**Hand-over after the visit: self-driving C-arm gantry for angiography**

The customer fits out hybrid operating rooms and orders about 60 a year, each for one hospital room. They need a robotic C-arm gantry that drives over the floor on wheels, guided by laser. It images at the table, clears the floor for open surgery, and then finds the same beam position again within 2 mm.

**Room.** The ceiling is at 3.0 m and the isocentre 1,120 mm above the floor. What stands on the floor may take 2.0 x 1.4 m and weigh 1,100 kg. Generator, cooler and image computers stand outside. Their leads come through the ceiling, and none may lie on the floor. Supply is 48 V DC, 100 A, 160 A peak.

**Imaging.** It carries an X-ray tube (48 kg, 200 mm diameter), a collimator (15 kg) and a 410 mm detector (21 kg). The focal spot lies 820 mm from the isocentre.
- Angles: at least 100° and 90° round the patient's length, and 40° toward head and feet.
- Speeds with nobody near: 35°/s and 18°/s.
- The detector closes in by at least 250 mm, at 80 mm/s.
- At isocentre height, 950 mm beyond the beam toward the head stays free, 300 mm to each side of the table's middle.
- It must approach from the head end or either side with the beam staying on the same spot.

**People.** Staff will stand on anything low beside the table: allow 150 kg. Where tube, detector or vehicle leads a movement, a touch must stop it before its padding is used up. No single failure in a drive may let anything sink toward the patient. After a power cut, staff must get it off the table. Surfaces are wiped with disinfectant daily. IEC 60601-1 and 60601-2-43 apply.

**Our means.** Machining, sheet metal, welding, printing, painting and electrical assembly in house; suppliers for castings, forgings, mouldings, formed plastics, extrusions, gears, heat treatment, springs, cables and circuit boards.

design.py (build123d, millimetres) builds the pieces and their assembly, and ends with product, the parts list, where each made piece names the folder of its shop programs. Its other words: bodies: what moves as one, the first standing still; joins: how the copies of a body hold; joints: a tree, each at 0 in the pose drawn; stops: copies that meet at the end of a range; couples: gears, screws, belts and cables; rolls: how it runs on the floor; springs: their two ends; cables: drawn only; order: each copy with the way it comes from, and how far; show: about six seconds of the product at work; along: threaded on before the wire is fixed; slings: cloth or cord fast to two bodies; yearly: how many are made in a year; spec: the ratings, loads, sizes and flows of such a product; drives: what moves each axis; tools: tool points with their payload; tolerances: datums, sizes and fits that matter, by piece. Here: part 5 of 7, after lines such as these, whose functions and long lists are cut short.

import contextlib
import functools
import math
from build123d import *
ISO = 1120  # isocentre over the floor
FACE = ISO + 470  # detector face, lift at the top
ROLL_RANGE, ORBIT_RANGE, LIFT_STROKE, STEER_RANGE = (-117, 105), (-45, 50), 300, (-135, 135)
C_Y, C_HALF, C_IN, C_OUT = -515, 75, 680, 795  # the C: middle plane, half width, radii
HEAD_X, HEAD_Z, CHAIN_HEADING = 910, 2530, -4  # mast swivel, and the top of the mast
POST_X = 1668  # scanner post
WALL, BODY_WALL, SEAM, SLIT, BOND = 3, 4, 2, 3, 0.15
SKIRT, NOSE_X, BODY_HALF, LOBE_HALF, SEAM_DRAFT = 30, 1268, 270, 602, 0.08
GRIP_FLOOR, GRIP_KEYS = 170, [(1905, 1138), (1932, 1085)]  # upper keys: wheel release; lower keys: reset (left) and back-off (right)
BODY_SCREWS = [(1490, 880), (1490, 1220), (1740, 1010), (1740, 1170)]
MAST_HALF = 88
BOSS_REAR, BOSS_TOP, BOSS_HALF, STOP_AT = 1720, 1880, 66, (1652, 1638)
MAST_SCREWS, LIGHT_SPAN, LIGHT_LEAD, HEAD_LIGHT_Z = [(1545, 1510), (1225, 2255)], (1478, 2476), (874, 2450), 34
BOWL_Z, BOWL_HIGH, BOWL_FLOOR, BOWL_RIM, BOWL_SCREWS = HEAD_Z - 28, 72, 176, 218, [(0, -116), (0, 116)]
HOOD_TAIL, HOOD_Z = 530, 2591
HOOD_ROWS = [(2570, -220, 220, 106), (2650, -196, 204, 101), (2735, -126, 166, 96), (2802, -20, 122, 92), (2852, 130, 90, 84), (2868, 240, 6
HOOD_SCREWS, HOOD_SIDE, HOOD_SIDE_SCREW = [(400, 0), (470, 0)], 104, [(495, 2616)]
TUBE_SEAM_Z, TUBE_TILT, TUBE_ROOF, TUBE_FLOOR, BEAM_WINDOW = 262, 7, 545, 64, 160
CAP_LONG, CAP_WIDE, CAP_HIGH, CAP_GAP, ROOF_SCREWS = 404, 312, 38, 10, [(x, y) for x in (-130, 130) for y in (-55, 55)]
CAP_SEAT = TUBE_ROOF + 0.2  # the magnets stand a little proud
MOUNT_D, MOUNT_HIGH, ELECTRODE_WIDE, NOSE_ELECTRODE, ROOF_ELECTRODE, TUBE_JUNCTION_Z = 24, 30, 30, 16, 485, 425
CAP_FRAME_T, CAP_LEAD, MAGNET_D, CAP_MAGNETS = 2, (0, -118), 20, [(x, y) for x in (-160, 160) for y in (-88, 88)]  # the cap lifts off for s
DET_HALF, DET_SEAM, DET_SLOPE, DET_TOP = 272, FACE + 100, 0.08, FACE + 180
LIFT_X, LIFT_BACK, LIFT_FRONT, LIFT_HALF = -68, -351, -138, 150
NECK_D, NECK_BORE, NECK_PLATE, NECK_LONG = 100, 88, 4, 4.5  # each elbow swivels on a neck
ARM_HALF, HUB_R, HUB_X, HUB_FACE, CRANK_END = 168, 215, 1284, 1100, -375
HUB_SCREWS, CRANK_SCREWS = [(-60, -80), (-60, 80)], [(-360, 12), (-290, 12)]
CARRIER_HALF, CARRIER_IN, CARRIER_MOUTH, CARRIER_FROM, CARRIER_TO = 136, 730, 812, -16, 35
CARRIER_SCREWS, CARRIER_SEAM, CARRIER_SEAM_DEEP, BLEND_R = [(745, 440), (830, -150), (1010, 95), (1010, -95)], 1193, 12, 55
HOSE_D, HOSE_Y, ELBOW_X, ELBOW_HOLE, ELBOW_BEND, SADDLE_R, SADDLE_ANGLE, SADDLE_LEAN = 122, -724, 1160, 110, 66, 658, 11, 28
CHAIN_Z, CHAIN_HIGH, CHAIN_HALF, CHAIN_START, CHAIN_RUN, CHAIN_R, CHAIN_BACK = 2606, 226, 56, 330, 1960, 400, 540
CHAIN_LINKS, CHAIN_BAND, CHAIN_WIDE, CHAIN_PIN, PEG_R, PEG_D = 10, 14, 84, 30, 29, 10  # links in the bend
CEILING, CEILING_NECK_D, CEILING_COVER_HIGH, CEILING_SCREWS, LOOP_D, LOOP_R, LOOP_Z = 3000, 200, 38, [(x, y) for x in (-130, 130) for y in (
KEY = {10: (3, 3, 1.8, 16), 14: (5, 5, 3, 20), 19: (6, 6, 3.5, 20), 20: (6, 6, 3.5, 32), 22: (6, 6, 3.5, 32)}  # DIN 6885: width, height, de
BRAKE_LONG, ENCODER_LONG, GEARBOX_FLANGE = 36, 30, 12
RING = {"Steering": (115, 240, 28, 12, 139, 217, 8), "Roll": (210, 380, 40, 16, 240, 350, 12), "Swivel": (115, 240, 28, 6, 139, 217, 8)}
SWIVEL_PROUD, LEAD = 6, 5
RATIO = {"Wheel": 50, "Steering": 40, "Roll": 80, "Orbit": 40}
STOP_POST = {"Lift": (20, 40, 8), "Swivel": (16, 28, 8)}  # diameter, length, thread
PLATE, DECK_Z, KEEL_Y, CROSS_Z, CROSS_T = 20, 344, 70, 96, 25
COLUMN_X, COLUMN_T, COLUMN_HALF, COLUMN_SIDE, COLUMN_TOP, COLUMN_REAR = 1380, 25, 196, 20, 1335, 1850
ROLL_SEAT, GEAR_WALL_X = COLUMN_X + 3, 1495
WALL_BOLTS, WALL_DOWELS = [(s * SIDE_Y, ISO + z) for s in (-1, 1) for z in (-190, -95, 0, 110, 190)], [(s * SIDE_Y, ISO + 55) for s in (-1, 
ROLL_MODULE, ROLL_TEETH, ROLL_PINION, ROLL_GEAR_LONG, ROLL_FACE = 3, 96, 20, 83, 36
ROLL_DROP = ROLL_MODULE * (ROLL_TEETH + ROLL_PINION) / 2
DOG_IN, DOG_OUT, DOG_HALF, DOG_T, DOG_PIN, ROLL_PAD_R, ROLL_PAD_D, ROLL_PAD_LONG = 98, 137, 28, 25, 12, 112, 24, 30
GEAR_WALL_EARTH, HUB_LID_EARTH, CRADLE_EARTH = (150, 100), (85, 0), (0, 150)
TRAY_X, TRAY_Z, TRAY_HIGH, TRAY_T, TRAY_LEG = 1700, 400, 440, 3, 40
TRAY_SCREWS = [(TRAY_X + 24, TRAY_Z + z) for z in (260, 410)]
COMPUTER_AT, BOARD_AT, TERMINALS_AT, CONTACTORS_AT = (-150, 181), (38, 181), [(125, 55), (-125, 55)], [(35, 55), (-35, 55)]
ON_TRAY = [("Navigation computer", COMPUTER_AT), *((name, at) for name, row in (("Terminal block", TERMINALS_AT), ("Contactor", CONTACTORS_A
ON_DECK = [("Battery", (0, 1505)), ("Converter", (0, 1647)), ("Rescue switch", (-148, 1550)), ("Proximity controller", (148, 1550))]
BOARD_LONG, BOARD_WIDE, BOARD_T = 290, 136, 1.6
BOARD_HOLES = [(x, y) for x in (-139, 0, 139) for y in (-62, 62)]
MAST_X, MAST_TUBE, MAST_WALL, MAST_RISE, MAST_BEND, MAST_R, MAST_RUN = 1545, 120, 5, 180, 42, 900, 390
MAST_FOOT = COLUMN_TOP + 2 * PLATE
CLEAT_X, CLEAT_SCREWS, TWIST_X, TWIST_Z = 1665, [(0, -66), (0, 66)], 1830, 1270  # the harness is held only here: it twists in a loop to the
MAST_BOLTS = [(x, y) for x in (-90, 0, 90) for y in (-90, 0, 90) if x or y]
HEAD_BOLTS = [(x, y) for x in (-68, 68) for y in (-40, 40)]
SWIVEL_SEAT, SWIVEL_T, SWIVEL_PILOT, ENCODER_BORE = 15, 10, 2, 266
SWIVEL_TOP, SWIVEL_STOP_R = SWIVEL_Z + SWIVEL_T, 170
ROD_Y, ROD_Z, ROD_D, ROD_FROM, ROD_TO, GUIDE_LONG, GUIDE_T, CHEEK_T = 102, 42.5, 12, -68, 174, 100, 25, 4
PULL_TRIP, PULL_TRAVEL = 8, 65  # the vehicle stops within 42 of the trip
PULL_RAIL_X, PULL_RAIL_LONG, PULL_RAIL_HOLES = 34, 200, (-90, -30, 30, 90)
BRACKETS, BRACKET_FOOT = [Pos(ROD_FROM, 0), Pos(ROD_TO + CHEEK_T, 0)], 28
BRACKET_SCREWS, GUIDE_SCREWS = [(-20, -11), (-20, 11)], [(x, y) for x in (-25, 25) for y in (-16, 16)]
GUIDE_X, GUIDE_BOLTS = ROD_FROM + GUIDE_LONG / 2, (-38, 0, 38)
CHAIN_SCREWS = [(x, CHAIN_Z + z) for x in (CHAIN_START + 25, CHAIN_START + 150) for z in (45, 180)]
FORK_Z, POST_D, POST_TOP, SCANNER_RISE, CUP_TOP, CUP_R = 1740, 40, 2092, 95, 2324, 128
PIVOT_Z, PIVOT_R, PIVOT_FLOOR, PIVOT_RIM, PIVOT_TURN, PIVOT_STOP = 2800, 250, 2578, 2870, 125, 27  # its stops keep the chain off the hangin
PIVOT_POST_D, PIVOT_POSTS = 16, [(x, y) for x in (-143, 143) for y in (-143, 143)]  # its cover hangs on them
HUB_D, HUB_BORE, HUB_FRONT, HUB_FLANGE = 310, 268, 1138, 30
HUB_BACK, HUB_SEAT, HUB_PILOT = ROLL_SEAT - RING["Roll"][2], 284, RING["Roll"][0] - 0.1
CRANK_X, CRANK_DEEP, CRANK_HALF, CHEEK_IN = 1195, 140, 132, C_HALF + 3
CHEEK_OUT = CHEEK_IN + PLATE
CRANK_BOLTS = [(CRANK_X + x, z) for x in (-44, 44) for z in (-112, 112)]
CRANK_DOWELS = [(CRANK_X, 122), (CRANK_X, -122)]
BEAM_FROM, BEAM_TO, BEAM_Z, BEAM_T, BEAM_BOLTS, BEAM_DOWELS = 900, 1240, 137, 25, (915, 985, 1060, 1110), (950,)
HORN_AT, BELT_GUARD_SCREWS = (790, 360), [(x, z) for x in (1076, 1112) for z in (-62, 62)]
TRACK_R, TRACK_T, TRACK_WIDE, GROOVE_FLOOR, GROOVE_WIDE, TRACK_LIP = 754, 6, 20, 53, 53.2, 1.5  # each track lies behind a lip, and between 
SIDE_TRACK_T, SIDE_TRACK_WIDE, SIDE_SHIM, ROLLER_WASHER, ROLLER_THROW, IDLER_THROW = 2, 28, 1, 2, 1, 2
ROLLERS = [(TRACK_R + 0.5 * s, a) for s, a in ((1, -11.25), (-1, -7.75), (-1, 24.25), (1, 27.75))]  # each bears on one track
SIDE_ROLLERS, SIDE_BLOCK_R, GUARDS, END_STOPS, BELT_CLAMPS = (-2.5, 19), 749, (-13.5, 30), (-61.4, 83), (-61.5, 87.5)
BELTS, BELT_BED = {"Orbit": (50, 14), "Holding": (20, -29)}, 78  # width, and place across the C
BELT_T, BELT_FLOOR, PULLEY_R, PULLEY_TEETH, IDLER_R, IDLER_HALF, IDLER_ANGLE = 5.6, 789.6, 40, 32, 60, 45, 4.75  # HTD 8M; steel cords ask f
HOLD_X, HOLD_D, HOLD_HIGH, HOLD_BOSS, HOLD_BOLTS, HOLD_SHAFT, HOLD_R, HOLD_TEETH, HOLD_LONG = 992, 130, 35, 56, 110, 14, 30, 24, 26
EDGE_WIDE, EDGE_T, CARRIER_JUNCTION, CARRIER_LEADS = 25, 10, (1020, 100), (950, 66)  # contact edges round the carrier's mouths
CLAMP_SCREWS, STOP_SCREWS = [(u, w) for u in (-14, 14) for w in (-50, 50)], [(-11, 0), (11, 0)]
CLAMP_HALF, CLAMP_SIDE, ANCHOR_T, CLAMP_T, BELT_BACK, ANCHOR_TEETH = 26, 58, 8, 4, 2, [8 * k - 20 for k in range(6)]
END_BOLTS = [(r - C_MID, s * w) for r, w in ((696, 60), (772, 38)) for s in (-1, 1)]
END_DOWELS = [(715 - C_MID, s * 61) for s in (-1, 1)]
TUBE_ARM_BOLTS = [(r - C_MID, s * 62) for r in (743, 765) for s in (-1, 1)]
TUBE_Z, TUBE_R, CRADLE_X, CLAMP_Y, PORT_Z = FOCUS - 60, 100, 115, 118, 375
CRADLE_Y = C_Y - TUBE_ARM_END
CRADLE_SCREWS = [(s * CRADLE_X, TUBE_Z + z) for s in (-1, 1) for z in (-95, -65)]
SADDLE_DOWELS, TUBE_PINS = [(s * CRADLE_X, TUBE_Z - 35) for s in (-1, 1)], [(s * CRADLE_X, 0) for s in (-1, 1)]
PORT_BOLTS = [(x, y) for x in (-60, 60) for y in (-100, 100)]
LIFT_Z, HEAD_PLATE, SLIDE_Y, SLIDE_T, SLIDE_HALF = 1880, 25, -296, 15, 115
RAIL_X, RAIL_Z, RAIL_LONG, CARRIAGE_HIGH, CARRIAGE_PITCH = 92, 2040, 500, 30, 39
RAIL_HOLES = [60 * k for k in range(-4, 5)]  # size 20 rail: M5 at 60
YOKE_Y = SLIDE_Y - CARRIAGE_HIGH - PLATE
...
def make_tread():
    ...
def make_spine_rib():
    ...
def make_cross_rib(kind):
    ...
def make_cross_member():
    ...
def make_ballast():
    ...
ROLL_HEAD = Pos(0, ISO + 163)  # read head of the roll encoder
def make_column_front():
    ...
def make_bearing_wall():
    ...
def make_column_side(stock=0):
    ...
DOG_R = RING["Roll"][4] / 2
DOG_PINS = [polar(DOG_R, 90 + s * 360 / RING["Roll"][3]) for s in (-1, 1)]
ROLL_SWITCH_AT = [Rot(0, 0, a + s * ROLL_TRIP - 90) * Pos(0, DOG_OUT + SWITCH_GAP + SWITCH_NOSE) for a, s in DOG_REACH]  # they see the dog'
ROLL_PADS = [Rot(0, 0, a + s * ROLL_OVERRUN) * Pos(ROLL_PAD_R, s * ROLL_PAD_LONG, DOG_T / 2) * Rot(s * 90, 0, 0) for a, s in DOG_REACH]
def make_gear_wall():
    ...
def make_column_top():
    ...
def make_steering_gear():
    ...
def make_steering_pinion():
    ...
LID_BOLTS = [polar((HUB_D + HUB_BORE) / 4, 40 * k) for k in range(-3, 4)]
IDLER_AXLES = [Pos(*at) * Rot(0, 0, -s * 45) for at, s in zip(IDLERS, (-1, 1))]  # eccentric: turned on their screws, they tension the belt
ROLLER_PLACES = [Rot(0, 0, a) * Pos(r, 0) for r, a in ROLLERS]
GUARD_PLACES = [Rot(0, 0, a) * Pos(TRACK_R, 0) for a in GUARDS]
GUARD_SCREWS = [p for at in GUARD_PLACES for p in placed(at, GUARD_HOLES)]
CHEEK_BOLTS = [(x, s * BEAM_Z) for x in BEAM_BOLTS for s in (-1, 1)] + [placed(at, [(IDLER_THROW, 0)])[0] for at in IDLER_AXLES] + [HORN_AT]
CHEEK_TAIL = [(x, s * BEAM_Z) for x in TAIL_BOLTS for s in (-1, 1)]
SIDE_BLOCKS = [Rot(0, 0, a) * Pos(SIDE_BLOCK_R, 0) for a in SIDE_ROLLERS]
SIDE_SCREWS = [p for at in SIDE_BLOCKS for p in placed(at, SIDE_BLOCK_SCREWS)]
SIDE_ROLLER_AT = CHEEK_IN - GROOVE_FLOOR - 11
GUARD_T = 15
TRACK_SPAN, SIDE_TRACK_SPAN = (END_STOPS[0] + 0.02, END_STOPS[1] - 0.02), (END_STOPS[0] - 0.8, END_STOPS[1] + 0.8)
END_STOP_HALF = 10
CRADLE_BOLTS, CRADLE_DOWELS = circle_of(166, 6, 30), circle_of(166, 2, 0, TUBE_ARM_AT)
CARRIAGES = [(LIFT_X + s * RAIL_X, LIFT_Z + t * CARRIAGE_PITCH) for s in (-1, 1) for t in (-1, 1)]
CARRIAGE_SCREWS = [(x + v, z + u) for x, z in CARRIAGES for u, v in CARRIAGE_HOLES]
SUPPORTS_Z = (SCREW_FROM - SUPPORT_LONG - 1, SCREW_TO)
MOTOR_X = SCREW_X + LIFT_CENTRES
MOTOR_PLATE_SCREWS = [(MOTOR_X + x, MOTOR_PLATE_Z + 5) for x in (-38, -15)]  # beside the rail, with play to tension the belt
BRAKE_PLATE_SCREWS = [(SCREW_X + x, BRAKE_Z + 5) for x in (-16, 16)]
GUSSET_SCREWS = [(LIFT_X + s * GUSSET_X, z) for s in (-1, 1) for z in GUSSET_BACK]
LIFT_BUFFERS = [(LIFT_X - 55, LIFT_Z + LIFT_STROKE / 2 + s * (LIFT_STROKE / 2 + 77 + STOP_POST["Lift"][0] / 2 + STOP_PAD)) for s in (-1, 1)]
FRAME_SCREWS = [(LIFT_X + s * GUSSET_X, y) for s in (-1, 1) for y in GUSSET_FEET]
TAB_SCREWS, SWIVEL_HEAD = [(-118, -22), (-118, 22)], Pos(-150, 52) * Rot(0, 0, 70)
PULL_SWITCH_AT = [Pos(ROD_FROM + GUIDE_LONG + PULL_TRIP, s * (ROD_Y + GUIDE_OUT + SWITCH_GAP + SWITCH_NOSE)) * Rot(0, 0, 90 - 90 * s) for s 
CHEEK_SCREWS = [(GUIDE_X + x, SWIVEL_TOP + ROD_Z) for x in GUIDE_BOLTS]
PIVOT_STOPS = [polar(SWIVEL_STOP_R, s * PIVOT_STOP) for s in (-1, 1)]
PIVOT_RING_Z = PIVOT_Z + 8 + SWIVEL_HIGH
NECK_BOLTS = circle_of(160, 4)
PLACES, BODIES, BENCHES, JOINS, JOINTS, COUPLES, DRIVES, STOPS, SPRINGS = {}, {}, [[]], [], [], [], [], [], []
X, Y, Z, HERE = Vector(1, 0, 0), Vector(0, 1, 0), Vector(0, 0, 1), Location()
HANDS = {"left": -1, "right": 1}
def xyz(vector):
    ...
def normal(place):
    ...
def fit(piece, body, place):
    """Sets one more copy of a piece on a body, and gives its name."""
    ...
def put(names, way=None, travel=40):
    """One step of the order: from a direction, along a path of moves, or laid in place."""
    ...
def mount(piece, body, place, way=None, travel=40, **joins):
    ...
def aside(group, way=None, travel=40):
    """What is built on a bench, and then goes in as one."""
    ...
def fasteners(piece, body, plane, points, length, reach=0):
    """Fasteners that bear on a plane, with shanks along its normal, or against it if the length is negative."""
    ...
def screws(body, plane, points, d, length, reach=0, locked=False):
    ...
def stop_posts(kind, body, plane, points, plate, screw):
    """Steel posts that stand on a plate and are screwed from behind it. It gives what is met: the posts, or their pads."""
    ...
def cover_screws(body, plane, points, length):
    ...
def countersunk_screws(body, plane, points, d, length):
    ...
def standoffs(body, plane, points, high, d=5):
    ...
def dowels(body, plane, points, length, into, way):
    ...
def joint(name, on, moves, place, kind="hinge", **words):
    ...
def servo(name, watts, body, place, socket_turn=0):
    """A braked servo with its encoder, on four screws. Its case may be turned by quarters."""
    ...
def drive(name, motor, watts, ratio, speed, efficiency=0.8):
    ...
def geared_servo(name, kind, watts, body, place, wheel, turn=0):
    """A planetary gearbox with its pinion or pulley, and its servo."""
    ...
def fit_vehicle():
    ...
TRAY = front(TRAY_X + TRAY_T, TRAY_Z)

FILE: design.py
def fit_electrics():
    v, board = "vehicle", TRAY.location * Pos(*BOARD_AT, 8)
    for name, at in ON_DECK:
        mount(name, v, DECK_BOXES * Pos(*at), [15 * Z, 450 * X])
    for at in spots(within(DECK_BOXES, level(4)), DECK_BOX_SCREWS):
        mount("Screw M4x12", v, at, [130 * Z, 500 * X])
    with aside("tray", X, 200):
        tray = mount("Tray", v, TRAY.offset(-TRAY_T))
        nuts = fasteners("Clinch nut M4", v, TRAY.offset(-TRAY_T), BOX_SCREWS, 3)
        for s in (-1, 1):
            nuts = nuts + fasteners("Clinch nut M5", v, side(s * (COLUMN_HALF - TRAY_T)), TRAY_SCREWS, -s * 3)
        JOINS.extend([nut, tray, "press"] for nut in nuts)
        put([fit(name, v, TRAY.location * Pos(*at)) for name, at in ON_TRAY], X)
        screws(v, TRAY.offset(4), BOX_SCREWS, 4, -10)
        standoffs(v, within(board, level(-8)), BOARD_HOLES, 8, 3)
        mount("Safety board", v, board, X, 130)
        screws(v, within(board, level(BOARD_T)), BOARD_HOLES, 3, -6)
    for s in (-1, 1):
        screws(v, side(s * (COLUMN_HALF + COLUMN_SIDE)), TRAY_SCREWS, 5, s * 25)


def fit_roll():
    _, _, wide, count, inner, outer, bolt = RING["Roll"]
    seat, wall, bolts = front(ROLL_SEAT, ISO), front(GEAR_WALL_X, ISO), circle_of(inner, count, 180 / count)
    ring = seat.location * Rot(0, 0, 180 / count) * FLIP
    joint("arm roll", "vehicle", "arm", seat.offset(-wide / 2).location, range=list(ROLL_RANGE))
    for at in ROLL_PADS:
        fasteners("Roll stop pad", "vehicle", within(wall.offset(-DOG_T).location * at), CENTRE, -10)
    fasteners("Earth stud", "vehicle", wall.offset(PLATE), [GEAR_WALL_EARTH], -8)
    for at in ROLL_SWITCH_AT:
        standoffs("vehicle", wall, placed(at, SWITCH_HOLES), -8, 3)
        mount("Limit switch", "vehicle", wall.offset(-18).location * at, -X)
        screws("vehicle", wall.offset(-18), placed(at, SWITCH_HOLES), 3, 14)
    for k, at in enumerate(spots(front(COLUMN_X + COLUMN_T + 12), WALL_DOWELS), 1):
        mount(("Dowel 8x30", "Diamond pin 8x30")[k - 1], "vehicle", at * FLIP, -X, 30, press=f"Column side-{k}")
    mount("Bearing wall", "vehicle", front(COLUMN_X), -X)
    screws("vehicle", front(COLUMN_X), WALL_BOLTS, 10, 45)
    with aside("roll bearing", -X, 130):
        gear = mount("Roll gear", "arm", seat)
        mount("Roll encoder ring", "arm", seat.offset(24), -X, glue=gear)
        put([fit("Roll outer ring", "vehicle", ring), fit("Roll inner ring", "arm", ring)], -X)
        screws("arm", seat.offset(ROLL_GEAR_LONG - 20), bolts, bolt, -80)
        mount("Stop dog", "arm", seat.offset(ROLL_GEAR_LONG), X)
        screws("arm", seat.offset(ROLL_GEAR_LONG + DOG_T - 11), [(0, DOG_R)], 10, -30, locked=True)
        for at in spots(seat.offset(ROLL_GEAR_LONG - 20), DOG_PINS):
            mount(f"Dowel {DOG_PIN}x40", "arm", at, X, 50, press=gear)
    screws("vehicle", within(ring, level(wide - bolt - 1)), circle_of(outer, count), bolt, -45)
    mount("Read head", "vehicle", front(COLUMN_X + COLUMN_T).location * ROLL_HEAD, [25 * Z, 500 * X])
    screws("vehicle", front(COLUMN_X + COLUMN_T + 14), placed(ROLL_HEAD, SWITCH_HOLES), 3, -20)
    mount("Harness cleat", "vehicle", Pos(CLEAT_X, 0, TWIST_Z), -Z)
    screws("vehicle", within(Pos(CLEAT_X, 0, COLUMN_TOP - 8)), CLEAT_SCREWS, 6, 20)
    place = Plane((GEAR_WALL_X + PLATE, 0, ISO - ROLL_DROP), Z, -X).location
    motor, pinion = geared_servo("roll", "Roll", 1000, "vehicle", place, "Roll pinion", 180 / ROLL_PINION)
    COUPLES.insert(-1, {"follows": "roll shaft", "drive": "arm roll", "ratio": ROLL_TEETH / ROLL_PINION, "between": [pinion, gear]})
    drive("arm roll", motor, 1000, RATIO["Roll"] * ROLL_TEETH / ROLL_PINION, 40)

def fit_arm():
    _, _, _, count, inner, _, bolt = RING["Roll"]
    with aside("arm", -X):
        mount("Arm", "arm", Pos(0, 0, ISO))
        standoffs("arm", front(CRANK_X + CRANK_DEEP / 2, ISO), both_sides(CRANK_SCREWS), 16)
    screws("arm", front(HUB_BACK - HUB_FLANGE, ISO), circle_of(inner, count, 180 / count), bolt, 50)


def fit_rollers(s):
    """The four load rollers and two side rollers of the inner (-1) or outer (1) cheek."""
    inside, outside = ORBIT.offset(s * CHEEK_IN), ORBIT.offset(s * CHEEK_OUT)
    for place in (inside.location * at * Rot(0, 90 + 90 * s, 0) for at in ROLLER_PLACES):
        mount("Roller washer", "arm", place * Pos(0, ROLLER_THROW), s * Y, 10)
        mount("Load roller", "arm", place * Pos(0, 0, ROLLER_WASHER), s * Y)
    fasteners("Roller nut", "arm", outside, [polar(*r) for r in ROLLERS], -s * 17)
    for place in (inside.location * at * (FLIP if s > 0 else HERE) for at in SIDE_BLOCKS):
        mount("Side shim", "arm", place, s * Y)
        mount("Side block", "arm", within(place, front(-PLATE / 2)), s * Y)
        fasteners("Side roller, thread lock", "arm", within(place, front(PLATE / 2)), [(0, SIDE_ROLLER_AT)], -23)
    for place in (inside.location * at * (FLIP if s > 0 else HERE) for at in GUARD_PLACES):
        mount("Groove guard", "arm", within(place, side(GUARD_T / 2)), s * Y)
    screws("arm", outside, SIDE_SCREWS + GUARD_SCREWS, 6, -s * 35, locked=True)
    standoffs("arm", outside, CARRIER_SCREWS, s * 35)


def fit_holding_brake():
    body, seat = "holding shaft", ORBIT.location * Pos(HOLD_X, 0, -CHEEK_IN)
    hub, (wide, high, deep, _) = seat * Pos(0, 0, HOLD_HIGH + 1), KEY[HOLD_SHAFT]
    with aside("holding brake", -Y, 60):
        put([fit("Holding brake", "arm", seat), fit("Holding brake shaft", body, seat)])
        mount(f"Key {wide}", body, hub * key_seat(HOLD_SHAFT, 3), X, 10)
        pulley = mount("Holding pulley", body, hub, -Y)
        fasteners("Set screw, thread lock", body, within(hub, front(HOLD_SHAFT / 2 - deep + high + 4, HOLD_LONG / 2)), CENTRE, -28)
    fasteners("Wide washer M8", "arm", within(seat, level(-PLATE)), circle_of(HOLD_BOLTS, 4, 45), 2)
    screws("arm", within(seat, level(-PLATE - 2)), circle_of(HOLD_BOLTS, 4, 45), 8, 30, locked=True)
    joint(body, "arm", body, seat)
    COUPLES.append({"follows": body, "drive": "orbit", "between": [pulley, "Holding belt-1"], "belt": "Holding belt loop-1"})


def fit_mouth_edges(s, cover):
    for wall in mouth_walls(s):
        at = ORBIT.location * wall.location
        mount("Mouth edge", "arm", at, math.copysign(1, wall.origin.Y * wall.z_dir.Y) * normal(at), 20, glue=cover)


def fit_inner_cheek():
    inside, outside = ORBIT.offset(-CHEEK_IN), ORBIT.offset(-CHEEK_OUT)
    joint("orbit", "arm", "C", ORBIT.location * FLIP, range=list(ORBIT_RANGE))
    dowels("arm", outside.offset(-14), CRANK_DOWELS, 30, "Arm-1", -Y)
    with aside("inner cheek", -Y, 290):
        mount("Inner cheek", "arm", outside)
        fit_rollers(-1)
        motor, pulley = geared_servo("orbit", "Orbit", 750, "arm", inside.location * Pos(CRANK_X, 0, GEARBOX_FLANGE) * Rot(0, 0, 90), "Orbit pulley")
        for s in (-1, 1):
            with aside(f"beam {s + 2}", -Y):
                beam = mount("Carrier beam", "arm", ORBIT.location * Pos(0, s * BEAM_Z))
                for w, way in ((-CHEEK_IN - 16, Y), (CHEEK_IN - 14, -Y)):
                    dowels("arm", ORBIT.offset(w), [(x, s * BEAM_Z) for x in BEAM_DOWELS], 30, beam, way)
        mount("Horn spacer", "arm", inside.location * Pos(*HORN_AT), -Y)
        for name, at in zip(("lower idler", "upper idler"), (ORBIT.location * axle for axle in IDLER_AXLES)):
            mount("Idler axle", "arm", at * Pos(0, 0, -CHEEK_IN), -Y)
            put([fit("Idler hub", "arm", at), fit("Idler roller", name, at)], -Y, 130)
            mount("Idler sleeve", "arm", at * Pos(0, 0, IDLER_HALF), -Y, 60)
            joint(name, "arm", name, at)
        screws("arm", outside, CHEEK_BOLTS, 10, 40)
        screws("arm", outside.offset(10.5), CHEEK_TAIL, 10, 30)
        fit_holding_brake()
        junction = inside.location * Pos(*CARRIER_JUNCTION) * Rot(0, 0, 90)
        mount("Sensor junction", "arm", junction, -Y, 160)
        screws("arm", within(junction, level(4)), JUNCTION_SCREWS, 4, -12)
        fit_mouth_edges(-1, mount("Inner carrier cover", "arm", ORBIT, Y, 380))
        cover_screws("arm", ORBIT.offset(-CARRIER_HALF), CARRIER_SCREWS, 12)
    screws("arm", inside, CRANK_BOLTS, 16, -50)
    COUPLES.insert(-1, {"follows": "orbit shaft", "drive": "orbit", "between": [pulley, "Orbit belt-1"], "belt": "Orbit belt loop-1"})
    drive("orbit", motor, 750, RATIO["Orbit"] * BELT_FLOOR / PULLEY_R, 20, 0.6)  # the belt sets the limit


def fit_tube():
    end = within(ORBIT.location, LOWER_END)
    dowels("C", end.offset(-12.5), END_DOWELS, 40, "C arc-1", end.z_dir)
    mount("End plate", "C", end, end.z_dir)
    screws("C", end.offset(END_PLATE - 10.5), END_BOLTS, 10, -25)
    arm = mount("Tube arm", "C", TUBE_ARM, end.z_dir)
    mount("Tube arm cap", "C", TUBE_ARM, -Y, glue=arm)
    screws("C", end, TUBE_ARM_BOLTS, 10, 35, 5)
    dowels("C", within(side(CRADLE_Y - 12).location * FLIP), [(x, -z) for x, z in CRADLE_DOWELS], 30, "Tube arm-1", Y)
    mount("Cradle plate", "C", side(CRADLE_Y + PLATE), Y)
    screws("C", side(CRADLE_Y + PLATE), placed(Pos(*TUBE_ARM_AT), CRADLE_BOLTS), 10, 40)
    fasteners("Earth stud", "C", side(CRADLE_Y + PLATE), [CRADLE_EARTH], 8)
    rings = [front(s * CRADLE_X - PLATE / 2, TUBE_Z) for s in (-1, 1)]
    for hand, at, dowel, (x, y), pin in zip(HANDS, rings, SADDLE_DOWELS, TUBE_PINS, ("Dowel", "Diamond pin")):
        with aside(f"{hand} tube saddle", Y):
            saddle = mount("Tube saddle", "C", at)
            dowels("C", side(CRADLE_Y + PLATE + 14), [dowel], 30, saddle, -Y)
            mount(f"{pin} 8x20", "C", Pos(x, y, TUBE_Z - TUBE_R - 12), Z, 20, press=saddle)
    screws("C", side(CRADLE_Y), CRADLE_SCREWS, 10, -40)
    tube = mount("Xray tube", "C", HERE, Z, 260)
    for at in rings:
        mount("Tube strap", "C", at, Z, 160, clamp=tube)
    screws("C", level(TUBE_Z + 21), oblong(-CRADLE_X, CRADLE_X, -CLAMP_Y, CLAMP_Y), 8, -40)
    mount("Collimator", "C", HERE, Z)
    screws("C", level(PORT_Z + 10), PORT_BOLTS, 8, -25)
    mount("Sensor junction", "C", TUBE_JUNCTION, -Y, 20)
    screws("C", TUBE_JUNCTION.offset(4), JUNCTION_SCREWS, 4, -12)
    fasteners("Contact mount", "C", level(TUBE_FLOOR + WALL + MOUNT_HIGH), FLOOR_SCREWS, 8)
    fasteners("Contact mount", "C", level(COLLIMATOR_TOP), ROOF_SCREWS, -8)
    cover = mount("Lower tube cover", "C", TUBE_SEAM, -Z, 260)
    for strip in ("Tube rub strip", "Tube seam seal"):
        mount(strip, "C", TUBE_SEAM, "wound", glue=cover)
    cover_screws("C", level(TUBE_FLOOR), FLOOR_SCREWS, 12)
    with aside("upper tube cover", Z, 340):
        cover = mount("Upper tube cover", "C", TUBE_SEAM)
        for band in ("Nose electrode", "Roof electrode"):
            mount(band, "C", HERE, "wound", glue=cover)
        for kind, walls in SEAM_TABS.items():
            for at in (within(TUBE_SEAM, wall) for wall in walls):
                tab = mount(f"{kind} seam tab", "C", at, -at.z_dir, 10, glue=cover)
                mount("Tab insert", "C", at.offset(-WALL - BOND), at.z_dir, 10, press=tab)
    mount("Port seal", "C", TUBE_SEAM, "wound", glue=arm)
    for wall in SEAM_SCREWS:
        cover_screws("C", within(TUBE_SEAM, wall), CENTRE, -12)
    cover_screws("C", level(TUBE_ROOF), ROOF_SCREWS, -12)
    mount("Tube collar", "C", HERE, normal(TUBE_SEAM), 200, glue=cover)
    magnets = [mount("Cap magnet", "C", at, Z, 10, glue=cover) for at in spots(level(CAP_SEAT - WALL), CAP_MAGNETS)]
    with aside("collimator cap", Z):
        frame = mount("Cap frame", "C", level(CAP_SEAT), magnet=magnets)
        cushion = mount("Cap cushion", "C", level(CAP_SEAT + CAP_FRAME_T), Z, glue=frame)
        mount("Collimator cap", "C", level(CAP_SEAT + CAP_FRAME_T + CAP_GAP), Z, glue=cushion)


def fit_c():
    with aside("C", [-60 * Y, -300 * X]):
        arc, outward = mount("C arc", "C", ORBIT), Plane(ORBIT.location * Rot(0, 0, sum(TRACK_SPAN) / 2)).x_dir
        fit_tube()
        for s in (-1, 1):
            mount("Side track", "C", ORBIT.location * Pos(0, 0, s * (GROOVE_FLOOR - SIDE_TRACK_T / 2) - SIDE_TRACK_T / 2), [-s * 4 * Y, -8 * outward, -s * 40 * Y], glue=arc)
            for name, out in (("Inner track", 8), ("Outer track", -8)):
                mount(name, "C", ORBIT.location * Pos(0, 0, s * (GROOVE_FLOOR + TRACK_WIDE / 2)) * Rot(0, 0, TRACK_SPAN[0]), [out * outward, -s * 40 * Y], glue=arc)
            for a, inward in zip(END_STOPS, (1, -1)):
                at = ORBIT.location * Rot(0, 0, a) * Pos(TRACK_R, 0, s * GROOVE_FLOOR) * (HERE if s > 0 else FLIP) * Rot(0, 0, 90 - 90 * s * inward)
                mount("End stop", "C", at, -s * Y)
                screws("C", within(at, level(15)), STOP_SCREWS, 6, -25, locked=True)
                fasteners("Buffer 20x15", "C", within(at, side(END_STOP_HALF)), [(0, 13)], 10)
        anchors = [within(ORBIT.location, radial(C_OUT, a)) for a in BELT_CLAMPS]
        for at in anchors:
            mount("Belt anchor", "C", at, at.z_dir)
        for kind, (_, across) in BELTS.items():
            mount(f"{kind} belt", "C", ORBIT.location * Pos(0, 0, across) * Rot(0, 0, BELT_CLAMPS[0]), "wound")
        for at in anchors:
            mount("Belt clamp", "C", at.offset(ANCHOR_T), at.z_dir)
            fasteners("Anchor screw, thread lock", "C", at.offset(ANCHOR_T + CLAMP_T), CLAMP_SCREWS, -20)
    for kind, (_, across) in BELTS.items():
        mount(f"{kind} belt loop", "arm", ORBIT.offset(across), "wound")
    mount("Belt guard", "arm", ORBIT.offset(-CHEEK_IN), -Y, 160)
    screws("arm", ORBIT.offset(5 - CHEEK_IN), BELT_GUARD_SCREWS, 5, -16)


def fit_outer_cheek():
    outside, elbow_screws = ORBIT.offset(CHEEK_OUT), [(ELBOW_X + x, y) for x, y in ELBOW_SCREWS]
    with aside("outer cheek", -Y, 90):
        mount("Outer cheek", "arm", ORBIT.offset(CHEEK_IN))
        fit_rollers(1)
    screws("arm", outside, CHEEK_BOLTS + CHEEK_TAIL, 10, -40)
    standoffs("arm", outside, elbow_screws, 35)
    fit_mouth_edges(1, mount("Outer carrier cover", "arm", ORBIT, -Y, 140))
    cover_screws("arm", ORBIT.offset(CARRIER_HALF), CARRIER_SCREWS, -12)
    with aside("arm elbow", -Y):
        mount("Elbow flange", "arm", ORBIT.location * Pos(ELBOW_X, 0, CARRIER_HALF))
        elbow = fit_elbow("Arm elbow", "arm", ARM_ELBOW, CARRIER_HALF + NECK_PLATE)
    cover_screws("arm", ORBIT.offset(CARRIER_HALF + NECK_PLATE), elbow_screws, -16)
    saddle = ORBIT.location * Rot(0, 0, SADDLE_ANGLE)
    with aside("saddle", -Plane(saddle).x_dir, 160):
        mount("Saddle", "C", saddle)
        fit_elbow("Saddle elbow", "C", C_ELBOW, SADDLE_TOP, Plane(saddle).x_dir)
    for a, w in SADDLE_SCREWS:
        cover_screws("C", within(saddle, radial(C_IN - 4, a)), [(0, w)], 12)
    mount("Hose", "arm elbow", HERE, "threaded", glue=elbow)  # its other end is bonded into the saddle's elbow in the same way
    for body, place, cuff in (("arm elbow", ARM_ELBOW, ARM_CUFF), ("saddle elbow", C_ELBOW, C_CUFF)):
        fasteners("Cuff screw", body, within(place, level(CUFF_BOSS)), [(0, cuff - CUFF_DEEP / 2)], -6.5)


def fit_elbow(piece, body, place, seat, way_in=Y):
    """The elbows swing after the hose: fixed ones would stop the orbit."""
    name, face = piece.lower(), place * Pos(0, 0, seat - ELBOW_OUT)
    elbow = mount(piece, name, place, -Y, 20)
    mount("Elbow ring", name, face * Pos(0, 0, -NECK_LONG - 5), [30 * Y, 130 * way_in], glue=elbow)
    joint(name, body, name, face, slack=True)
    return elbow


def fit_hub_covers():
    with aside("hub lid", -X):
        mount("Hub lid", "arm", front(HUB_FRONT - 10, ISO))
        fasteners("Earth stud", "arm", front(HUB_FRONT, ISO), [HUB_LID_EARTH], -8)
    for turn, way in ((HERE, Z), (FLIP, -Z)):
        mount("Crank back", "arm", front(HUB_X - WALL / 2, ISO).location * turn * Pos(0, 0, -WALL / 2), way, 220)
    cover_screws("arm", front(HUB_X, ISO), both_sides(CRANK_SCREWS), -12)
    screws("arm", front(HUB_FRONT - 10, ISO), LID_BOLTS, 6, 20)
    standoffs("arm", front(HUB_FRONT - 10, ISO), HUB_SCREWS, -25)
    cover = mount("Hub cover", "arm", Pos(0, 0, ISO), -X, 200)
    mount("Crank blend", "arm", Pos(0, 0, ISO), [-5 * X, 20 * Y, -100 * X], glue=cover)
    cover_screws("arm", front(HUB_FACE, ISO), HUB_SCREWS, 12)


def fit_slide():
    """The slide with its rails, ball screw and servo."""
    back, face, axis = side(SLIDE_Y), side(SLIDE_Y + SLIDE_T), Pos(SCREW_X, SCREW_Y)
    mount("Lift slide", "lift", face)
    mount("Motor plate", "lift", Pos(MOTOR_X, SCREW_Y, MOTOR_PLATE_Z), Y)
    screws("lift", back.offset(-6), MOTOR_PLATE_SCREWS, 5, -16)
    for pad, at in zip(stop_posts("Lift", "lift", back, LIFT_BUFFERS, SLIDE_T, 30), (0, -LIFT_STROKE)):
        STOPS.append({"joint": "lift", "at": at, "between": [pad, "Lift yoke-1"]})
    rails = [(LIFT_X + s * RAIL_X, RAIL_Z) for s in (-1, 1)]
    put([fit("Lift rail", "lift", at * Rot(0, 0, 90)) for at in spots(back, rails)], -Y)
    screws("lift", back.offset(9), [(x, z + hole) for x, z in rails for hole in RAIL_HOLES], 5, -20)
    for at in spots(back, CARRIAGES[::-1]):
        mount("Lift carriage", "C", at * Rot(0, 0, 90), -Z, 200)
    with aside("ball screw", Y, 60):
        screw, nut = put([fit("Ball screw", "lift screw", axis), fit("Ball nut", "C", axis * Pos(0, 0, NUT_Z))])
        mount("Nut arm", "C", axis * Pos(0, 0, NUT_Z), Z, 430)
        screws("C", within(axis, level(NUT_Z - 10)), [polar(19, a) for a in NUT_HOLES], 5, 20)
        for name, z, way in zip(("Floating support", "Fixed support"), SUPPORTS_Z, (-Z, Z)):
            mount(name, "lift", axis * Pos(0, 0, z), way, 70)
        mount("Support nut, thread lock", "lift screw", axis * Pos(0, 0, SCREW_TO + SUPPORT_LONG), Z, 45)
    screws("lift", face.offset(-28), [(SCREW_X + x, z + v) for z in SUPPORTS_Z for x, v in SUPPORT_BOLTS], 6, 40)
    joint("lift screw", "lift", "lift screw", axis * Pos(0, 0, SCREW_TO))
    motor, pulleys = servo("lift", 200, "lift", Pos(MOTOR_X, SCREW_Y, MOTOR_PLATE_Z) * Rot(0, 0, 90), -90), []  # its socket lies out of the cable carrier's way
    for (teeth, (_, bore)), x, key_z, body in zip(LIFT_PULLEYS.items(), (MOTOR_X, SCREW_X), (-4, 2), ("lift rotor", "lift screw")):
        at, (wide, high, deep, _) = Pos(x, SCREW_Y, LIFT_BELT_Z - 10) * Rot(0, 0, 90), KEY[bore]
        mount(f"Key {wide}", body, at * key_seat(bore, key_z), [6 * Y, 40 * Z])
        pulleys.append(mount(f"Lift pulley {teeth}", body, at, Z))
        fasteners("Set screw, thread lock", body, within(at, front(bore / 2 - deep + high + 4, 10)), CENTRE, -28)  # it bears on the key
    belt = mount("Lift belt", "lift", axis * Pos(0, 0, LIFT_BELT_Z), "wound")
    mount("Brake plate", "lift", axis * Pos(0, 0, BRAKE_Z), [4 * X, -60 * Z])
    screws("lift", back, BRAKE_PLATE_SCREWS, 5, -25)
    put([fit("Screw brake", "lift", axis * Pos(0, 0, BRAKE_Z)), fit("Screw brake hub", "lift screw", axis * Pos(0, 0, BRAKE_Z))], -Z)
    screws("lift", within(axis, level(BRAKE_Z - BRAKE_COIL)), BRAKE_BOLTS, 3, 30, locked=True)
    mount("Lead bracket", "C", side(DUCT_Y), Y)
    screws("C", side(DUCT_Y), LEAD_BRACKET_SCREWS, 5, 16)
    standoffs("lift", face, DUCT_SCREWS[2:], SLIDE_Y + SLIDE_T - DUCT_Y)
    mount("Lift cable carrier", "lift", HERE, Y)
    screws("C", side(DUCT_Y + 10), DUCT_SCREWS[:2], 5, 20)
    screws("lift", side(DUCT_Y + 10), DUCT_SCREWS[2:], 5, 16)
    COUPLES.append({"follows": "lift screw", "drive": "lift", "ratio": 360 / LEAD, "between": [screw, nut], "unit": True})
    COUPLES.append({"follows": "lift rotor", "drive": "lift screw", "between": pulleys, "belt": belt})
    drive("lift", motor, 200, 2 * 2000 * math.pi / LEAD, 90)


def fit_detector():
    put([fit("Gusset", "lift", front(LIFT_X + s * GUSSET_X - SLIDE_T / 2)) for s in (-1, 1)], Y)
    screws("lift", side(SLIDE_Y), GUSSET_SCREWS, 8, -30)
    mount("Detector frame", "lift", level(PANEL_TOP), -Z)
    screws("lift", level(PANEL_TOP + 9), FRAME_SCREWS, 8, 20)
    mount("Detector", "lift", HERE, -Z)
    screws("lift", level(PANEL_TOP + SLIDE_T), PANEL_BOLTS, 8, -25)
    junction = Pos(*JUNCTION_AT, PANEL_TOP + SLIDE_T)
    mount("Sensor junction", "lift", junction, Z)
    screws("lift", within(junction, level(4)), JUNCTION_SCREWS, 4, -12)
    standoffs("lift", side(SLIDE_Y), BACK_SCREWS + HATCH_SCREWS, 55)
    standoffs("lift", side(SLIDE_Y + SLIDE_T), HOUSING_SCREWS, -140)
    mount("Lift housing", "lift", HERE, [4 * Z, 500 * Y])
    cover_screws("lift", side(LIFT_FRONT), HOUSING_SCREWS, 12)
    cover = mount("Detector cover", "lift", HERE, [100 * Z, 200 * Y])
    mount("Lift blend", "lift", HERE, Y, 60, glue=cover)
    cover_screws("lift", DET_PLANE, TOP_SCREWS, -12)
    at = Pos(0, 0, DET_SEAM) * FLIP
    tray = mount("Detector tray", "lift", at, -Z, 110)
    cover_screws("lift", level(FACE), TRAY_BOLTS, 12)
    mount("Detector bumper", "lift", at, -Z, glue=tray)
    mount("Face mat", "lift", at, -Z, glue=tray)
    for a in STRIP_SIDES:
        wall = within(at * Rot(0, 0, a) * Pos(DET_HALF, 0, -14) * Rot(0, -2, 0), front(0))
        mount("Touch strip", "lift", wall.location * Pos(0, STRIP_Z + 14), wall.z_dir, glue=tray)
        if a in BUTTON_SIDES:
            mount("Detector button", "lift", wall.location * Pos(0, BUTTON_Z + 14), wall.z_dir, glue=tray)


def fit_lift():
    end, yoke = within(ORBIT.location, UPPER_END), side(YOKE_Y + PLATE)
    joint("lift", "C", "lift", Pos(LIFT_X, SLIDE_Y, LIFT_Z), "slide", range=[-LIFT_STROKE, 0])
    dowels("C", end.offset(-12), END_DOWELS, 30, "C arc-1", -X)
    mount("Head plate", "C", end, -X)
    screws("C", end.offset(HEAD_PLATE), END_BOLTS, 10, -45)
    mount("Lift yoke", "C", yoke, Y)
    screws("C", yoke.offset(10.5), YOKE_BOLTS, 10, 30)
    with aside("lift", Y):
        fit_slide()
        fit_detector()
    screws("C", yoke.offset(PLATE - 6), CARRIAGE_SCREWS, 5, -20, 25)
    screws("C", yoke.offset(PLATE - 9), NUT_ARM_SCREWS, 8, -25)
    back = mount("Lift back", "lift", side(LIFT_BACK), [-5 * Y, 300 * Z])
    hatch = mount("Lift hatch", "lift", side(LIFT_BACK), -Y)
    cover_screws("lift", side(LIFT_BACK - WALL), BACK_SCREWS + HATCH_SCREWS, -12)
    mount("Lift bellows", "lift", HERE, -Y, glue=[back, "Head plate-1"])
    mount("Lower lift bellows", "lift", HERE, -Y, glue=[hatch, "Head plate-1"])
    cover = mount("Head cover", "C", HEAD_COVER, -X, 120)
    lip = mount("Head lip", "C", HERE, -X, 80, glue=cover)
    mount("Head bumper", "C", HERE, "wound", glue=lip)
    cover_screws("C", level(LIFT_Z + 80), HEAD_COVER_SCREWS, -12)


def fit_mast():
    v, post = "vehicle", Pos(POST_X, 0)
    with aside("mast", Z):
        foot = mount("Mast foot", v, Pos(MAST_X, 0, MAST_FOOT - PLATE))
        tube = mount("Mast tube", v, HERE, Z, weld=foot)
        cheeks = [mount("Mast cheek", v, side(s * (MAST_TUBE / 2 + 4) + 4), s * Y, weld=tube) for s in (-1, 1)]
        mount("Mast top", v, Pos(HEAD_X, 0, HEAD_Z - 10), Z, weld=cheeks)
        fork = mount("Post fork", v, post * Pos(0, 0, FORK_Z), X, 120, weld=tube)
        mount("Scanner post", v, post * Pos(0, 0, FORK_Z + 10), Z, weld=fork)
    screws(v, within(Pos(MAST_X, 0, MAST_FOOT)), MAST_BOLTS, 10, -35, 5)
    put([fit("Scanner cup", v, post * Pos(0, 0, POST_TOP) * Rot(0, 0, a)) for a in (0, 180)], Z)
    fasteners("Spacer sleeve", v, within(post, level(POST_TOP)), POST_SCREWS, -WALL)
    standoffs(v, within(post, level(POST_TOP + WALL)), POST_SCREWS, SCANNER_RISE)
    with aside("scanner seat", Z, 140):
        mount("Scanner seat", v, post * Pos(0, 0, SCANNER_Z - 6))
        mount("Grommet", v, post * Pos(0, 0, SCANNER_Z - 6), Z, 10)
    screws(v, within(post, level(SCANNER_Z)), POST_SCREWS, 5, -14)
    put([fit("Laser scanner", v, post), fit("Scanner window", v, post * Pos(0, 0, CUP_TOP))], Z, 140)
    screws(v, within(post, level(SCANNER_Z + 6)), SCANNER_FEET, 5, -12)
    mount("Scanner lid", v, post * Pos(0, 0, CUP_TOP), Z, 110)
    cover_screws(v, within(post, level(CUP_TOP + WALL)), LID_SCREWS, -12)


def fit_swivel_bearing(ring, turn, fixed, turning):
    """The bearing in a swivel ring. It gives the plane of the face that turns."""
    _, _, wide, count, _, outer, bolt = RING["Swivel"]
    seat = ring * Pos(0, 0, SWIVEL_SEAT)
    put([fit("Swivel outer ring", fixed, seat), fit("Swivel inner ring", turning, seat * Rot(0, 0, turn + 30))], normal(ring))
    screws(fixed, within(seat, level(wide - bolt - 1)), circle_of(outer, count), bolt, -30)
    mount("Swivel spacer", turning, seat * Pos(0, 0, wide) * Rot(0, 0, turn), normal(ring))
    return within(seat * Rot(0, 0, turn), level(wide + SWIVEL_PROUD))


SWIVEL_BOLTS = circle_of(RING["Swivel"][4], RING["Swivel"][3], 30)


def fit_swivel_ring(ring, body):
    """A swivel ring with its tab. It gives the stop pin."""
    mount("Swivel ring", body, ring)
    mount("Stop tab", body, ring * Pos(0, 0, -6), -normal(ring))
    screws(body, within(ring, level(-6)), TAB_SCREWS, 5, 12)
    return stop_posts("Swivel", body, within(ring), [(-SWIVEL_STOP_R, 0)], 6, 20)[0]


def stopped_swivel(name, on, moves, face, turn, plate_pins, ring_pin, apart=0):
    ends = [round(s * (180 - apart - 2 * math.degrees(math.asin(STOP_POST["Swivel"][0] / 2 / SWIVEL_STOP_R))) - turn, 1) for s in (-1, 1)]
    joint(name, on, moves, face.offset(-18).location, range=ends)
    STOPS.extend({"joint": name, "at": at, "between": [pin, ring_pin]} for at, pin in zip(ends, plate_pins))


def fit_swivel():
    v, head, bowl = "vehicle", Pos(HEAD_X, 0, HEAD_Z), Pos(HEAD_X, 0, BOWL_Z)
    with aside("mast head", Z, 50):
        fixed_pin = fit_swivel_ring(head, v)
        mount("Read head", v, head * SWIVEL_HEAD, Z)
        screws(v, within(head * SWIVEL_HEAD, level(14)), SWITCH_HOLES, 3, -20)
        standoffs(v, within(head), BOWL_SCREWS, -25)
        shell = mount("Head bowl", v, bowl, -Z, 80)
        cover_screws(v, within(bowl), BOWL_SCREWS, 12)
        for a in (180 - HEAD_LIGHT_GAP / 2 - HEAD_LIGHT_ARC, 180 + HEAD_LIGHT_GAP / 2):
            mount("Head light", v, bowl * Rot(0, 0, a), -Z, 60, glue=shell)
    screws(v, within(head, level(SWIVEL_SEAT - 9)), HEAD_BOLTS, 8, -16)
    face = fit_swivel_bearing(head, CHAIN_HEADING, v, "swivel")
    with aside("swivel plate", Z, 60):
        plate = mount("Swivel plate", "swivel", face.offset(-SWIVEL_PILOT))
        mount("Swivel encoder ring", "swivel", face.offset(-44), -Z, glue=plate)
        pin, = stop_posts("Swivel", "swivel", within(face.offset(-SWIVEL_PILOT).location * FLIP), [(SWIVEL_STOP_R, 0)], SWIVEL_T, 20)
    screws("swivel", face.offset(SWIVEL_T - SWIVEL_PILOT), SWIVEL_BOLTS, 8, -30)
    stopped_swivel("mast swivel", v, "swivel", face, CHAIN_HEADING, [pin, pin], fixed_pin)


def fit_pull_sensor():
    """The chain's end rides on two rails against two springs; a hard pull brings the guide blocks before two switches."""
    top = within(SWIVEL, level(SWIVEL_TOP))
    along, across = top.x_dir, top.y_dir
    joint("chain pull", "swivel", "chain", SWIVEL * front(ROD_FROM, SWIVEL_TOP + ROD_Z).location, "slide", range=[0, PULL_TRAVEL])
    for (hand, s), switch in zip(HANDS.items(), PULL_SWITCH_AT):
        foot = top.location * Pos(0, s * ROD_Y)
        axis, seat = within(foot, front(ROD_FROM, ROD_Z)), foot * Pos(GUIDE_X, 0, CARRIAGE_HIGH) * Rot(0, 0, 90 + 90 * s)
        mount("Pull rail", "swivel", foot * Pos(PULL_RAIL_X, 0), Z)
        screws("swivel", within(foot, level(9)), [(PULL_RAIL_X + x, 0) for x in PULL_RAIL_HOLES], 5, -16)
        mount("Pull carriage", "chain", foot * Pos(GUIDE_X, 0), -along, 100)
        for at in BRACKETS[::-1]:
            bracket = mount("Rod bracket", "swivel", foot * at, Z)
            screws("swivel", within(foot * at, level(CHEEK_T)), BRACKET_SCREWS, 6, -12)
        with aside(f"{hand} pull rod", Z, 60):
            guide = mount("Guide block", "chain", seat)
            mount("Chain cheek", "chain", within(SWIVEL, side(s * (CHAIN_HALF + CHEEK_T / 2) + CHEEK_T / 2)), -s * across)
            screws("chain", within(SWIVEL, side(s * CHAIN_HALF)), CHEEK_SCREWS, 8, -s * 16)
            rod = mount("Pull rod", "swivel", axis, along, 110)
            pad = mount("Pull stop", "swivel", axis.offset(GUIDE_LONG + PULL_TRAVEL), along, 90, glue=rod)
            spring = mount("Pull spring", "swivel", axis.offset(GUIDE_LONG), along, 160)
        screws("chain", within(seat, level(GUIDE_T)), GUIDE_SCREWS, 5, -30)
        screws("swivel", axis.offset(-CHEEK_T), CENTRE, 6, 16)
        screws("swivel", axis.offset(ROD_TO - ROD_FROM + CHEEK_T), CENTRE, 6, -16)
        standoffs("swivel", top, placed(switch, SWITCH_HOLES), 40, 3)
        mount("Limit switch", "swivel", top.offset(40).location * switch, Z)
        screws("swivel", top.offset(50), placed(switch, SWITCH_HOLES), 3, -14)
        SPRINGS.append({"copy": spring, "from": ["chain", xyz(axis.offset(GUIDE_LONG).origin)], "to": ["swivel", xyz(axis.offset(ROD_TO - ROD_FROM).origin)]})
    STOPS.extend({"joint": "chain pull", "at": at, "between": [guide, other]} for at, other in ((0, bracket), (PULL_TRAVEL, pad)))

def chain_pins(opened=0.0):
    """The place of each pin of the bend, with x along the link that follows it, when the bend has opened by this share."""
    at, out = Pos(CHAIN_RUN - LINK_PITCH, 0), []
    for turn in LINK_TURNS:
        at *= Pos(LINK_PITCH, 0) * Rot(0, 0, turn * (1 - opened))
        out.append(at)
    return out


def chain_follows(travel):
    """The angles at which the chain still reaches its ceiling plate when the vehicle has backed toward the table."""
    anchor, low, high = (SWIVEL.inverse() * Pos(-travel, 0) * PIVOT).position, 0, 1
    for _ in range(20):
        opened = (low + high) / 2
        end = (chain_pins(opened)[-1] * Pos(CHAIN_BACK, 0)).position
        low, high = (opened, high) if end.length < anchor.length else (low, opened)
    swivel = X.get_angle(anchor) - X.get_angle(end)
    angles = {"mast swivel": swivel, **{f"chain pin {k}": -opened * turn for k, turn in enumerate(LINK_TURNS, 1)}, "ceiling pivot": swivel - 180 * opened}
    return {"roll": travel, **{name: round(angle, 2) for name, angle in angles.items()}}


CHAIN_BODIES = ["chain", *(f"chain link {k + 1}" for k in range(CHAIN_LINKS)), "chain end"]


def fit_ceiling_pivot():
    ring, end = ROOM * Pos(0, 0, PIVOT_RING_Z) * FLIP, CHAIN_BODIES[-1]
    mount("Ceiling neck", "ceiling", ROOM * Pos(0, 0, PIVOT_RING_Z))
    mount("Ceiling plate", "ceiling", ROOM * Pos(0, 0, CEILING - 10), Z)  # four M12 anchors fix it to the room, which carries this end
    countersunk_screws("ceiling", within(ROOM, level(CEILING)), NECK_BOLTS, 10, 30)
    standoffs("ceiling", within(ROOM, level(CEILING - 10)), CEILING_SCREWS, -25)
    put([fit("Ceiling cover", "ceiling", ROOM * Pos(0, 0, CEILING) * Rot(180, 0, a)) for a in (0, 180)], -Z, 150)
    cover_screws("ceiling", within(ROOM, level(CEILING - CEILING_COVER_HIGH)), CEILING_SCREWS, 12)
    with aside("ceiling ring", -Z):
        fixed_pin = fit_swivel_ring(ring, "ceiling")
    screws("ceiling", within(ring, level(SWIVEL_SEAT - 9)), HEAD_BOLTS, 8, -20)
    face = fit_swivel_bearing(ring, -PIVOT_TURN, "ceiling", end)
    with aside("pivot fork", -Z):
        plate = mount("Pivot plate", end, PIVOT * Pos(0, 0, PIVOT_Z))
        for y in (-CHAIN_HALF, CHAIN_HALF + CHEEK_T):
            mount("Pivot cheek", end, within(PIVOT, side(y)), -Z, weld=plate)
        plate_pins = stop_posts("Swivel", end, within(PIVOT, level(PIVOT_Z + 8)), PIVOT_STOPS, 8, 20)
        put([fit("Pivot post", end, at) for at in spots(within(PIVOT, level(PIVOT_FLOOR + WALL)), PIVOT_POSTS)], -Z)
        screws(end, within(PIVOT, level(PIVOT_Z + 8)), PIVOT_POSTS, 5, -20)
    screws(end, face.offset(8), SWIVEL_BOLTS, 8, -30)
    stopped_swivel("ceiling pivot", end, "ceiling", face, PIVOT_TURN, plate_pins, fixed_pin, PIVOT_STOP)


def fit_chain():
    end = CHAIN_BODIES[-1]
    with aside("chain", Z, 260):
        links = [fit(("Outer chain link", "Inner chain link")[k % 2], CHAIN_BODIES[k + 1], SWIVEL * at) for k, at in enumerate(chain_pins()[:-1])]
        put([fit("Cable chain", "chain", SWIVEL), *links, fit("Chain end", end, PIVOT)])
        mount("Chain sleeve", "chain", SWIVEL, "wound")  # wrapped round and zipped
        for z, length in ((CHAIN_Z - 1.5, 12), (CHAIN_Z + CHAIN_HIGH + 1.5, -12)):
            cover_screws("chain", within(SWIVEL, level(z)), SLEEVE_SCREWS, length)
        standoffs("chain", within(SWIVEL, level(CHAIN_Z)), HOOD_SCREWS, HOOD_Z + WALL - CHAIN_Z)
    for k, (at, turn) in enumerate(zip(chain_pins(), LINK_TURNS)):
        joint(f"chain pin {k + 1}", *CHAIN_BODIES[k:k + 2], SWIVEL * at * Pos(0, 0, CHAIN_Z + CHAIN_BAND / 4), range=[-turn, LINK_TURN - turn])
    with aside("ceiling pivot", Z, 260):
        fit_ceiling_pivot()
    for body, at in (("chain", SWIVEL), (end, PIVOT)):
        for s in (-1, 1):
            screws(body, within(at, side(s * (CHAIN_HALF + CHEEK_T))), CHAIN_SCREWS, 8, s * 16)
    standoffs("chain", within(SWIVEL, level(CHAIN_Z + CHAIN_HIGH)), HOOD_SCREWS, 35)
    for s in (-1, 1):
        standoffs("chain", within(SWIVEL, side(s * (CHAIN_HALF + CHEEK_T))), HOOD_SIDE_SCREW, -s * 40)
    mount("Hood", "chain", SWIVEL, Z, 300)
    for s in (-1, 1):
        cover_screws("chain", within(SWIVEL, side(s * HOOD_SIDE)), HOOD_SIDE_SCREW, s * 12)
    cover_screws("chain", within(SWIVEL, level(HOOD_ROWS[-1][0])), HOOD_SCREWS, -12)
    mount("Hood floor", "chain", SWIVEL * Pos(0, 0, HOOD_Z), [-3.5 * Z, 100 * X, -500 * Y])
    for at in spots(within(SWIVEL, level(HOOD_Z)), HOOD_SCREWS):
        mount("Cover screw M5x12", "chain", at * FLIP, [-15 * Z, -300 * Y])
    standoffs(end, within(PIVOT, level(CHAIN_Z)), HOOD_SCREWS, -25)
    mount("Pivot cover", end, PIVOT * Pos(0, 0, PIVOT_RIM) * FLIP, -Z, 300)
    fasteners("Wide washer M5", end, within(PIVOT, level(PIVOT_FLOOR)), HOOD_SCREWS + PIVOT_POSTS, 1.2)
    cover_screws(end, within(PIVOT, level(PIVOT_FLOOR - 1.2)), HOOD_SCREWS + PIVOT_POSTS, 12)
    loop_sleeve = mount("Loop sleeve", "ceiling", ROOM, "wound")
    mount("Ceiling gland", "ceiling", ROOM * Pos(-2 * LOOP_R, 0, CEILING), Z, clamp=loop_sleeve)


def fit_mast_covers():
    v = "vehicle"
    for hand, s in HANDS.items():
        standoffs(v, side(s * MAST_TUBE / 2), MAST_SCREWS, -s * 25)
        with aside(f"{hand} mast cover", s * Y, 120):
            mount(f"{hand.title()} mast cover", v, HERE)
            fasteners("Stop button", v, side(s * BOSS_HALF), [STOP_AT], s * 44)
            fasteners("Stop button nut", v, side(s * (BOSS_HALF - WALL)), [STOP_AT], -s * 44)
        cover_screws(v, side(s * MAST_HALF), MAST_SCREWS, s * 12)
    mount("Mast light", v, HERE, -X, 60, glue="Left mast cover-1")


def fit_body_covers():
    v = "vehicle"
    for hand, s in HANDS.items():
        standoffs(v, side(s * (COLUMN_HALF + COLUMN_SIDE)), BODY_SCREWS, -s * 50)
        with aside(f"{hand} body cover", [s * 100 * Y, 20 * X, s * 600 * Y]):
            cover = mount(f"{hand.title()} body cover", v, HERE)
            for name in ("top cap", "grip"):
                mount(f"{hand.title()} {name}", v, HERE, s * Y, 280, glue=cover)
            fasteners("Push button", v, side(s * GRIP_FLOOR), GRIP_KEYS, s * 30)
            fasteners("Push button nut", v, side(s * (GRIP_FLOOR - 5)), GRIP_KEYS, -s * 30)
            mount(f"{hand.title()} rear bumper", v, HERE, X, glue=cover)
            for strip in (f"{hand.title()} bumper", *(("Front seam seal", "Rear seam seal") if s > 0 else ())):
                mount(strip, v, HERE, "wound", glue=cover)
        cover_screws(v, side(s * BODY_HALF), BODY_SCREWS, s * 12)


for step in (fit_vehicle, fit_roll, fit_electrics, fit_mast, fit_mast_covers, fit_swivel, fit_arm, fit_inner_cheek, fit_c, fit_outer_cheek, fit_lift, fit_pull_sensor, fit_chain, fit_body_covers, fit_hub_covers):
    step()


def copies(piece, shape):
    return [place * shape for place in PLACES[piece]]


if __name__ == "__main__":
    assembly = Compound(children=[
        *copies("Spine floor", make_spine_floor()),  # Spine floor
        *copies("Keel", make_keel()),  # Keel
        *copies("Cross member", make_cross_member()),  # Cross member
        *copies("Spine lid", make_spine_lid()),  # Spine lid
        *copies("Spine rib", make_spine_rib()),  # Spine rib
        *copies("Fork rib", make_cross_rib("Fork")),  # Fork rib
        *copies("Toe rib", make_cross_rib("Toe")),  # Toe rib
        *copies("Tread", make_tread()),  # Tread
        *copies("Deck", make_deck()),  # Deck
        *copies("Column front", make_column_front()),  # Column front
        *copies("Bearing wall", make_bearing_wall()),  # Bearing wall
        *copies("Column side", make_column_side()),  # Column side
        *copies("Gear wall", make_gear_wall()),  # Gear wall
        *copies("Column top", make_column_top()),  # Column top
        *copies("Ballast", make_ballast()),  # Ballast
        *copies("Steering outer ring", make_outer_ring("Steering")),  # Steering outer ring
        *copies("Steering inner ring", make_inner_ring("Steering")),  # Steering inner ring
        *copies("Steering gear", make_steering_gear()),  # Steering gear
        *copies("Wheel gearbox case", make_wheel_gearbox_case()),  # Wheel gearbox case
        *copies("Wheel gearbox output", make_wheel_gearbox_output()),  # Wheel gearbox output
        *copies("Wheel gearbox input", make_wheel_gearbox_input()),  # Wheel gearbox input
        *copies("Drive wheel", make_drive_wheel()),  # Drive wheel
        *copies("Servo stator 400 W", make_servo_stator(400)),  # Servo stator 400 W
        *copies("Servo rotor 400 W", make_servo_rotor(400)),  # Servo rotor 400 W
        *copies("Servo brake 400 W", make_servo_brake(400)),  # Servo brake 400 W
        *copies("Servo encoder 400 W", make_servo_encoder(400)),  # Servo encoder 400 W
        *copies("Steering gearbox case", make_gearbox_case("Steering")),  # Steering gearbox case
        *copies("Steering gearbox output", make_gearbox_output("Steering")),  # Steering gearbox output
        *copies("Steering gearbox input", make_gearbox_input("Steering")),  # Steering gearbox input
        *copies("Key 6", make_key(20)),  # Key 6
        *copies("Servo key", make_key(19)),  # Servo key
        *copies("Key 5", make_key(14)),  # Key 5
        *copies("Key 3", make_key(10)),  # Key 3
        *copies("Steering pinion", make_steering_pinion()),  # Steering pinion
        *copies("End washer M6", make_washer(6.6, 30, 3)),  # End washer M6
        *copies("Servo stator 200 W", make_servo_stator(200)),  # Servo stator 200 W
        *copies("Servo rotor 200 W", make_servo_rotor(200)),  # Servo rotor 200 W
        *copies("Servo brake 200 W", make_servo_brake(200)),  # Servo brake 200 W
        *copies("Servo encoder 200 W", make_servo_encoder(200)),  # Servo encoder 200 W
